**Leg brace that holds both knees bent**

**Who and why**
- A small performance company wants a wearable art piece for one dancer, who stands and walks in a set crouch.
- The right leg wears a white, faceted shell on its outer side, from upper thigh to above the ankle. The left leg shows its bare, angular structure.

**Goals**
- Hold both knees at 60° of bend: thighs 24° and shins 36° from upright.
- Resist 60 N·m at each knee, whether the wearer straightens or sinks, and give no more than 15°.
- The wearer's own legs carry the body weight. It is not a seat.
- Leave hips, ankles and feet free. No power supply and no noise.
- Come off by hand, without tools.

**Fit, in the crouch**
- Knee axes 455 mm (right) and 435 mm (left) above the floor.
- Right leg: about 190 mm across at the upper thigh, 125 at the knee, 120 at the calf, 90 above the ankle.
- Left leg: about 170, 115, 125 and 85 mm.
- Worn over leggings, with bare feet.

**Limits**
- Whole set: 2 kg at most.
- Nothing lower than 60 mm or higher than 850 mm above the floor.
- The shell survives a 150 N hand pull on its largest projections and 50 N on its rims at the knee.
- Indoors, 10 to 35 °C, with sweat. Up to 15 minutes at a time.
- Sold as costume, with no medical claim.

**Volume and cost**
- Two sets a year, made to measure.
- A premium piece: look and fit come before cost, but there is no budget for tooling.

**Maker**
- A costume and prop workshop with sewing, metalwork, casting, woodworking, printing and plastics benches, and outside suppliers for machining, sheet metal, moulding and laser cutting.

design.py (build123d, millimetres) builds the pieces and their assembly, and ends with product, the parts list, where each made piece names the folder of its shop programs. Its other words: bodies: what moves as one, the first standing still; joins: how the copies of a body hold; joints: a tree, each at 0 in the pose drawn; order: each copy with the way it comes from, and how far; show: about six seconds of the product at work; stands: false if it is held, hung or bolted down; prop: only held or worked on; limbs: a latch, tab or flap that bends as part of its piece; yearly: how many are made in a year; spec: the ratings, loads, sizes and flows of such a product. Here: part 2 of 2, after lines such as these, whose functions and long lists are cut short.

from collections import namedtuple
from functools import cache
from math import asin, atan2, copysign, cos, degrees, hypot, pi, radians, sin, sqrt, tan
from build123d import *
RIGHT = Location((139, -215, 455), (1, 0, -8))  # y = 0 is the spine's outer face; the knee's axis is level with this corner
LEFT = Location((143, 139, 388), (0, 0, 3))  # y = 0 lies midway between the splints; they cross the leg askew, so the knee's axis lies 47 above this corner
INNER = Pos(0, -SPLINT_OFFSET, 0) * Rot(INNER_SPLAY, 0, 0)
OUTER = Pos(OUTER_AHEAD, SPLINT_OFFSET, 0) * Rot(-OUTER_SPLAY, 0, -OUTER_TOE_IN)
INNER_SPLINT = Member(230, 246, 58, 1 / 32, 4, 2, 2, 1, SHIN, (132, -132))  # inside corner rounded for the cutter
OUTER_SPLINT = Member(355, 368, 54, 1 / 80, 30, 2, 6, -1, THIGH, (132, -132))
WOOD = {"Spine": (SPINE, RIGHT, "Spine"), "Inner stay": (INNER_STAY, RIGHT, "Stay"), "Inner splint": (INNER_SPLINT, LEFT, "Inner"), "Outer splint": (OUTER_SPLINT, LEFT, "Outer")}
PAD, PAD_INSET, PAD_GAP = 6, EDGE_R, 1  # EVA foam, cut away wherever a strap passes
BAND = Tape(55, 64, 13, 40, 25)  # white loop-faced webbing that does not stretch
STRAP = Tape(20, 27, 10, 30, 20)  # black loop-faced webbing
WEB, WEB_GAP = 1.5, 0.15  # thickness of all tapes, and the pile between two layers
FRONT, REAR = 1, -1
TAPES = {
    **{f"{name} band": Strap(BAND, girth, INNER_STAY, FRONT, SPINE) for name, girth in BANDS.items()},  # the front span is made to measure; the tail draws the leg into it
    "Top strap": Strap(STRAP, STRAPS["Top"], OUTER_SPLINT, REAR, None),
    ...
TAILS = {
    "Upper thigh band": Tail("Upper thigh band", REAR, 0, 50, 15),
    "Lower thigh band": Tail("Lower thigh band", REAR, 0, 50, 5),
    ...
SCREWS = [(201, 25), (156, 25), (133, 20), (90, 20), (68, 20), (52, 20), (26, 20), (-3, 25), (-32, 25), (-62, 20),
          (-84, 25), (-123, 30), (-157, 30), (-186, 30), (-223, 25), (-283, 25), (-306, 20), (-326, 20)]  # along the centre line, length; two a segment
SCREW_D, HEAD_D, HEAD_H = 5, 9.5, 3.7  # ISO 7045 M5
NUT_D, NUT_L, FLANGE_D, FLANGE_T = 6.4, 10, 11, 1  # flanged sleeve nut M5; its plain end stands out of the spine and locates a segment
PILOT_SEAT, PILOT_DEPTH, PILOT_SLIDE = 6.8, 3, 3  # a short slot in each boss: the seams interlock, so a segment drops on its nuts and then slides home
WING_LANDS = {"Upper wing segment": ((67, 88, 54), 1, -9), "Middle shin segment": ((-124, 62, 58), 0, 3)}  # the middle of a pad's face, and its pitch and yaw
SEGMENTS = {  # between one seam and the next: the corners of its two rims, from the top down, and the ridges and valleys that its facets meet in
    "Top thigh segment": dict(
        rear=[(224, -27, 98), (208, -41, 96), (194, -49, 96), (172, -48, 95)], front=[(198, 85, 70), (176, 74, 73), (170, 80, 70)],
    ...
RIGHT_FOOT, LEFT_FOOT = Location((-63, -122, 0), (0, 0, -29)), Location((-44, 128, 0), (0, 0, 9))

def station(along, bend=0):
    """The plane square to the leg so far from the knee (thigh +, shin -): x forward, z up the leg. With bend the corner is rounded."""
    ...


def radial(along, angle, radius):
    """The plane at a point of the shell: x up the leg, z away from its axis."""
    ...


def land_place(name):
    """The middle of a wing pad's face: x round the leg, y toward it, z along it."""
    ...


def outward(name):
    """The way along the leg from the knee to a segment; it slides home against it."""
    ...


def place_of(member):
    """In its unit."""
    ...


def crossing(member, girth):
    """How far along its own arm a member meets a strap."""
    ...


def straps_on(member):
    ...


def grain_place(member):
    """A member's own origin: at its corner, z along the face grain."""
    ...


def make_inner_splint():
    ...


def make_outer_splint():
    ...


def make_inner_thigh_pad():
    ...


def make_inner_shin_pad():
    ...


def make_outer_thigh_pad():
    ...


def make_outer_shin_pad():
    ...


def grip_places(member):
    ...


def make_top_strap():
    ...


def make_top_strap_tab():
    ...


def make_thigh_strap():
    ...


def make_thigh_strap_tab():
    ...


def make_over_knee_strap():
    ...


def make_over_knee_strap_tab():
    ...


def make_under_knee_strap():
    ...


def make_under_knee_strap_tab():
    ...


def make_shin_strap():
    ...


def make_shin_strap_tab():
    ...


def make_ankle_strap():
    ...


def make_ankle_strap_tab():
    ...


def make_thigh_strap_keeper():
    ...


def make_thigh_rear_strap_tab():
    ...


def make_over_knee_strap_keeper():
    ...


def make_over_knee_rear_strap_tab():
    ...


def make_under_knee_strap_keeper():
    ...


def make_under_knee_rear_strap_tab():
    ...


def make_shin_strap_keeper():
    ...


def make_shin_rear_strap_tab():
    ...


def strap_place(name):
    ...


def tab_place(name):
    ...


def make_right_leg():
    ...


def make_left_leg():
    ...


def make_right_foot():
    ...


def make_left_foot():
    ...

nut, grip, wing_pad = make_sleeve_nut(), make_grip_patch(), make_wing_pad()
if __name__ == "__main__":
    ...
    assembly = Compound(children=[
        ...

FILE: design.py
        LEFT * INNER * grain_place(INNER_SPLINT) * make_inner_splint(),  # Inner splint-1
        LEFT * INNER * make_inner_thigh_pad(),  # Inner thigh pad-1
        LEFT * INNER * make_inner_shin_pad(),  # Inner shin pad-1
        LEFT * OUTER * grain_place(OUTER_SPLINT) * make_outer_splint(),  # Outer splint-1
        LEFT * OUTER * make_outer_thigh_pad(),  # Outer thigh pad-1
        LEFT * OUTER * make_outer_shin_pad(),  # Outer shin pad-1
        *[unit * place_of(member) * place * grip for member, unit, _ in WOOD.values() for place in grip_places(member)],  # Grip patch
        strap_place("Top strap") * make_top_strap(),  # Top strap-1
        strap_place("Thigh strap") * make_thigh_strap(),  # Thigh strap-1
        strap_place("Over knee strap") * make_over_knee_strap(),  # Over knee strap-1
        strap_place("Under knee strap") * make_under_knee_strap(),  # Under knee strap-1
        strap_place("Shin strap") * make_shin_strap(),  # Shin strap-1
        strap_place("Ankle strap") * make_ankle_strap(),  # Ankle strap-1
        strap_place("Thigh strap") * make_thigh_strap_keeper(),  # Thigh strap keeper-1
        strap_place("Over knee strap") * make_over_knee_strap_keeper(),  # Over knee strap keeper-1
        strap_place("Under knee strap") * make_under_knee_strap_keeper(),  # Under knee strap keeper-1
        strap_place("Shin strap") * make_shin_strap_keeper(),  # Shin strap keeper-1
        tab_place("Top strap") * make_top_strap_tab(),  # Top strap tab-1
        tab_place("Thigh strap") * make_thigh_strap_tab(),  # Thigh strap tab-1
        tab_place("Over knee strap") * make_over_knee_strap_tab(),  # Over knee strap tab-1
        tab_place("Under knee strap") * make_under_knee_strap_tab(),  # Under knee strap tab-1
        tab_place("Shin strap") * make_shin_strap_tab(),  # Shin strap tab-1
        tab_place("Ankle strap") * make_ankle_strap_tab(),  # Ankle strap tab-1
        tab_place("Thigh rear strap") * make_thigh_rear_strap_tab(),  # Thigh rear strap tab-1
        tab_place("Over knee rear strap") * make_over_knee_rear_strap_tab(),  # Over knee rear strap tab-1
        tab_place("Under knee rear strap") * make_under_knee_rear_strap_tab(),  # Under knee rear strap tab-1
        tab_place("Shin rear strap") * make_shin_rear_strap_tab(),  # Shin rear strap tab-1
        Location() * make_right_leg(),  # Right leg-1
        Location() * make_left_leg(),  # Left leg-1
        RIGHT_FOOT * make_right_foot(),  # Right foot-1
        LEFT_FOOT * make_left_foot(),  # Left foot-1
    ])


# ---------------------------------------------------------------- product

GRIP_PADS = [(f"{short} {arm} pad", wood) for wood, (_, _, short) in WOOD.items() for arm in ("thigh", "shin")]
PADS = [*GRIP_PADS, ("Stay top pad", "Inner stay"), ("Stay knee pad", "Inner stay")]
WING_PADS = {name: f"Wing pad-{k + 1}" for k, name in enumerate(WING_LANDS)}
WOOD_NAMES = {member: wood for wood, (member, _, _) in WOOD.items()}
KEPT = [name for name, strap in TAPES.items() if strap.kept]
TAPE_FINISH = {BAND: "#dfe1e8 fabric", STRAP: "#111113 fabric"}
SCREW_NAMES = {20: "Short screw", 25: "Middle screw", 30: "Long screw"}
NUTS = [f"Sleeve nut-{k + 1}" for k in range(len(SCREWS))]
KNEE_MOMENT, HAND_PULL, RIM_PUSH = 30000, 150, 50  # N mm either way on each of a knee's two members, N outward on a big wing and on a rim of the knee window; all are estimates
RIMS = {"Knee segment": (23, 78, 74), "Shin wing segment": (-80, 74, 70)}  # where the last acts
# Of the leg's push on a strap, so much reaches a tab, with a third of the tension in the tail: on a strap with a keeper, which pulls on both members, and on one without.
# That is about 6 N/cm2 at the most, on hooks that hold 7 to 10; the wood's friction in fact leaves the tail a quarter to a sixth.
TAB_SHARE_KEPT, TAB_SHARE_FREE = 0.19, 0.55
PEEL = {BAND: 60, STRAP: 80}  # degrees that a hook tab is lifted to free it
CLOSING = [("Ankle band", "Ankle strap"), ("Calf band", "Shin strap", "Shin rear strap"), ("Under knee strap", "Under knee rear strap", "Over knee strap", "Over knee rear strap"),
           ("Lower thigh band", "Thigh strap", "Thigh rear strap"), ("Upper thigh band", "Top strap")]  # the straps are closed from the ankle up


def made(name, material, finish):
    return {"folder": name.lower().replace(" ", "_"), "material": material, "finish": finish}


def way_of(unit, vector):
    return list((unit * Pos(vector)).position - unit.position)


def screw_name(k):
    length = SCREWS[k][1]
    return f"{SCREW_NAMES[length]}-{[long for _, long in SCREWS[:k + 1]].count(length)}"


def tail_of(name):
    return f"{name.lower()} tail"


def tab_limb(name):
    place, tail = tab_place(name), TAILS[name]
    tape = TAPES[tail.strap].tape
    reach = tail.hook + tape.pull
    return {"name": tail_of(name), "of": f"{name} tab-1", "box": [[WEB, -reach, -reach], [reach, reach, reach]],
            "at": list((place * Pos(WEB, 0, 0)).position), "axis": way_of(place, (0, 0, tail.side)), "range": [0, PEEL[tape]]}


def pad_steps(wood):
    member, unit, _ = WOOD[wood]
    toward_leg = way_of(unit * place_of(member), (0, member.side, 0))
    copies = [f"{name}-1" for name, on in PADS if on == wood] + [f"Grip patch-{k + 1}" for k, (_, on) in enumerate(GRIP_PADS) if on == wood]
    return [{"put": [copy], "from": toward_leg, "travel": 30} for copy in copies]


def strap_steps(tape):
    return [step for name, strap in TAPES.items() if strap.tape is tape for step in (
        {"put": [f"{name}-1"], "in_place": "threaded"},
        *[{"put": [f"{tab} tab-1"], "in_place": "wound"} for tab, tail in TAILS.items() if tail.strap == name],
        *[{"put": [f"{name} keeper-1"], "in_place": "threaded"}] * (name in KEPT))]


def segment_steps(name):
    """A segment takes its pad, is set on its two nuts, slides home against the one before it, and is screwed down."""
    k, along, out = list(SEGMENTS).index(name), outward(name), Vector(0, -1, 0)
    moves = along * PILOT_SLIDE, out * PILOT_DEPTH, along * 10, out * 130
    padding = [{"group": name, "steps": [{"put": [f"{name}-1"]}, {"put": [pad], "from": way_of(RIGHT * land_place(name), (0, 1, 0)), "travel": 30}]}
               for wing, pad in WING_PADS.items() if wing == name]
    return [*padding, {"put": [f"@{name}" if padding else f"{name}-1"], "path": [way_of(RIGHT, move) for move in moves]},
            {"put": [screw_name(2 * k), screw_name(2 * k + 1)], "from": OUTSIDE, "travel": 40}]


def knee_load(wood, way):
    """The knee tries to straighten (1) or sinks (-1). The shin's straps share its pull; here it all acts at a member's lowest one"""
    member, unit, _ = WOOD[wood]
    along, place = min(crossing(member, strap.girth) for strap in straps_on(member)), unit * place_of(member)
    return {"on": f"{wood}-1", "newtons": round(KNEE_MOMENT / -along), "way": way_of(place, station(along).x_dir * way), "at": list((place * station(along).location).position)}


def leg_push(name):
    """Of the leg on a strap, where this one and the furthest kept strap on the same limb alone hold the whole knee."""
    tape, girth, *_ = TAPES[name]
    spacing = max(abs(girth.along - other.girth.along) for other in TAPES.values() if other.tape is tape and other.kept and other.girth.along * girth.along > 0)
    return 2 * KNEE_MOMENT / spacing


def strap_load(name, side):
    place, girth = strap_place(name), TAPES[name].girth
    return {"on": f"{name}-1", "newtons": round(leg_push(name)), "way": way_of(place, (side, 0, 0)), "at": list((place * Pos(girth.x + side * girth.r, girth.y)).position)}


def tab_load(name):
    place, strap = tab_place(name), TAILS[name].strap
    pull = leg_push(strap) * (TAB_SHARE_KEPT if strap in KEPT else TAB_SHARE_FREE)
    return {"on": f"{name} tab-1", "newtons": round(pull), "way": way_of(place, (-1, 0, 0)), "at": list(place.position)}


def wing_load(name):
    place = RIGHT * land_place(name)
    return {"on": f"{name}-1", "newtons": HAND_PULL, "way": way_of(place, (0, -1, 0)), "at": list((place * Pos(0, -PAD, 0)).position)}


def rim_load(name):
    place = RIGHT * radial(*RIMS[name]).location
    return {"on": f"{name}-1", "newtons": RIM_PUSH, "way": way_of(place, (0, 0, 1)), "at": list(place.position)}


OUTSIDE, INSIDE = way_of(RIGHT, (0, -1, 0)), way_of(RIGHT, (0, 1, 0))
FROM_THE_KNEE = sorted(SEGMENTS, key=lambda name: abs(list(SEGMENTS).index(name) - list(SEGMENTS).index("Knee segment")))

product = {
    "name": "Faceted leg brace with knee splints",
    "yearly": 2,
    "pieces": {
        **{name: made(name, "PLA", "#f2f0e8 plastic") for name in SEGMENTS},
        **{name: made(name, "plywood", "maple") for name in WOOD},
        **{name: made(name, "foam", "#232326 foam") for name in (*(name for name, _ in PADS), "Wing pad")},
        "Grip patch": made("Grip patch", "rubber NR", "#55585c rubber"),
        **{name: made(name, "fabric", TAPE_FINISH[strap.tape]) for name, strap in TAPES.items()},
        **{f"{name} tab": made(f"{name} tab", "fabric", TAPE_FINISH[TAPES[tail.strap].tape]) for name, tail in TAILS.items()},
        **{f"{name} keeper": made(f"{name} keeper", "fabric", TAPE_FINISH[TAPES[name].tape]) for name in KEPT},
        # the screws are set at 0.3 N m, so that the flanges don't crush the wood, with low-strength threadlocker, which lets go before a nut turns
        **{name: {"bought": f"ISO7045 M{SCREW_D}x{length}", "finish": "zinc steel"} for length, name in SCREW_NAMES.items()},
        "Sleeve nut": {"bought": "flanged sleeve nut M5 x 11, straight knurl, for a 6.5 hole in wood", "material": "free-cutting steel 11SMnPb30", "finish": "zinc steel", "grams": 1.7,
                       "threads": [{"male": False, "d": SCREW_D, "pitch": 0.8, "from": [0, 0, -NUT_L], "to": [0, 0, FLANGE_T]}]},
        **{f"{side} leg": {"bought": f"wearer's {side.lower()} leg", "prop": True, "material": "foam", "finish": "#202024 fabric"} for side in ("Right", "Left")},
        **{f"{side} foot": {"bought": f"wearer's {side.lower()} leg", "prop": True, "material": "foam", "finish": "#96685a paint"} for side in ("Right", "Left")},
    },
    "bodies": {"brace": ["Spine-1"]},  # the right and left units are separate, and each moves with its leg
    "joins": [
        *[[nut, "Spine-1", "press"] for nut in NUTS],
        *[[pad, f"{name}-1", "glue"] for name, pad in WING_PADS.items()],
        *[[f"{name}-1", f"{wood}-1", "glue"] for name, wood in PADS],
        *[[f"Grip patch-{k + 1}", f"{name}-1", "glue"] for k, (name, _) in enumerate(GRIP_PADS)],
        *[[f"{name} tab-1", f"{tail.strap}-1", "sew"] for name, tail in TAILS.items()],
        *[[f"{name} keeper-1", f"{other}-1", how] for name in KEPT for other, how in ((name, "sew"), (WOOD_NAMES[TAPES[name].kept], "tie"))],
        # a strap's ends are wound round the web and the bar: box stitches or its hooks close each loop
        *[[f"{name}-1", f"{WOOD_NAMES[strap.closed]}-1", "tie"] for name, strap in TAPES.items()],
    ],
    "joints": [],  # the knees are locked by the angle of the wood
    "limbs": [tab_limb(name) for name in TAILS],
    "order": [
        {"group": "right unit", "steps": [
            {"put": ["Spine-1", "Inner stay-1"]},
            {"put": NUTS, "from": INSIDE, "travel": 20},
            *pad_steps("Spine"),
            *pad_steps("Inner stay"),
            *strap_steps(BAND),
            *[step for name in FROM_THE_KNEE for step in segment_steps(name)]]},
        {"group": "left unit", "steps": [
            {"put": ["Inner splint-1", "Outer splint-1"]},
            *pad_steps("Inner splint"),
            *pad_steps("Outer splint"),
            *strap_steps(STRAP)]},
        {"put": ["Right leg-1", "Right foot-1", "Left leg-1", "Left foot-1"]},
        {"put": ["@right unit"], "from": [1, 0, 0], "travel": 200},
        {"put": ["@left unit"], "from": [1, 0, 0], "travel": 200},
    ],
    "show": [{"move": {tail_of(name): PEEL[TAPES[tail.strap].tape] for name, tail in TAILS.items()}, "seconds": 1.5},
             *[{"move": dict.fromkeys(map(tail_of, names), 0), "seconds": 0.9} for names in CLOSING]],
    "stands": False,  # it is worn: the legs hold it up
    "spec": {"grams": 1500,
             "loads": [*(knee_load(wood, way) for wood in WOOD for way in (1, -1)), *(strap_load(name, side) for name in TAPES for side in (FRONT, REAR)),
                       *map(tab_load, TAILS), *map(wing_load, WING_LANDS), *map(rim_load, RIMS)]},
}
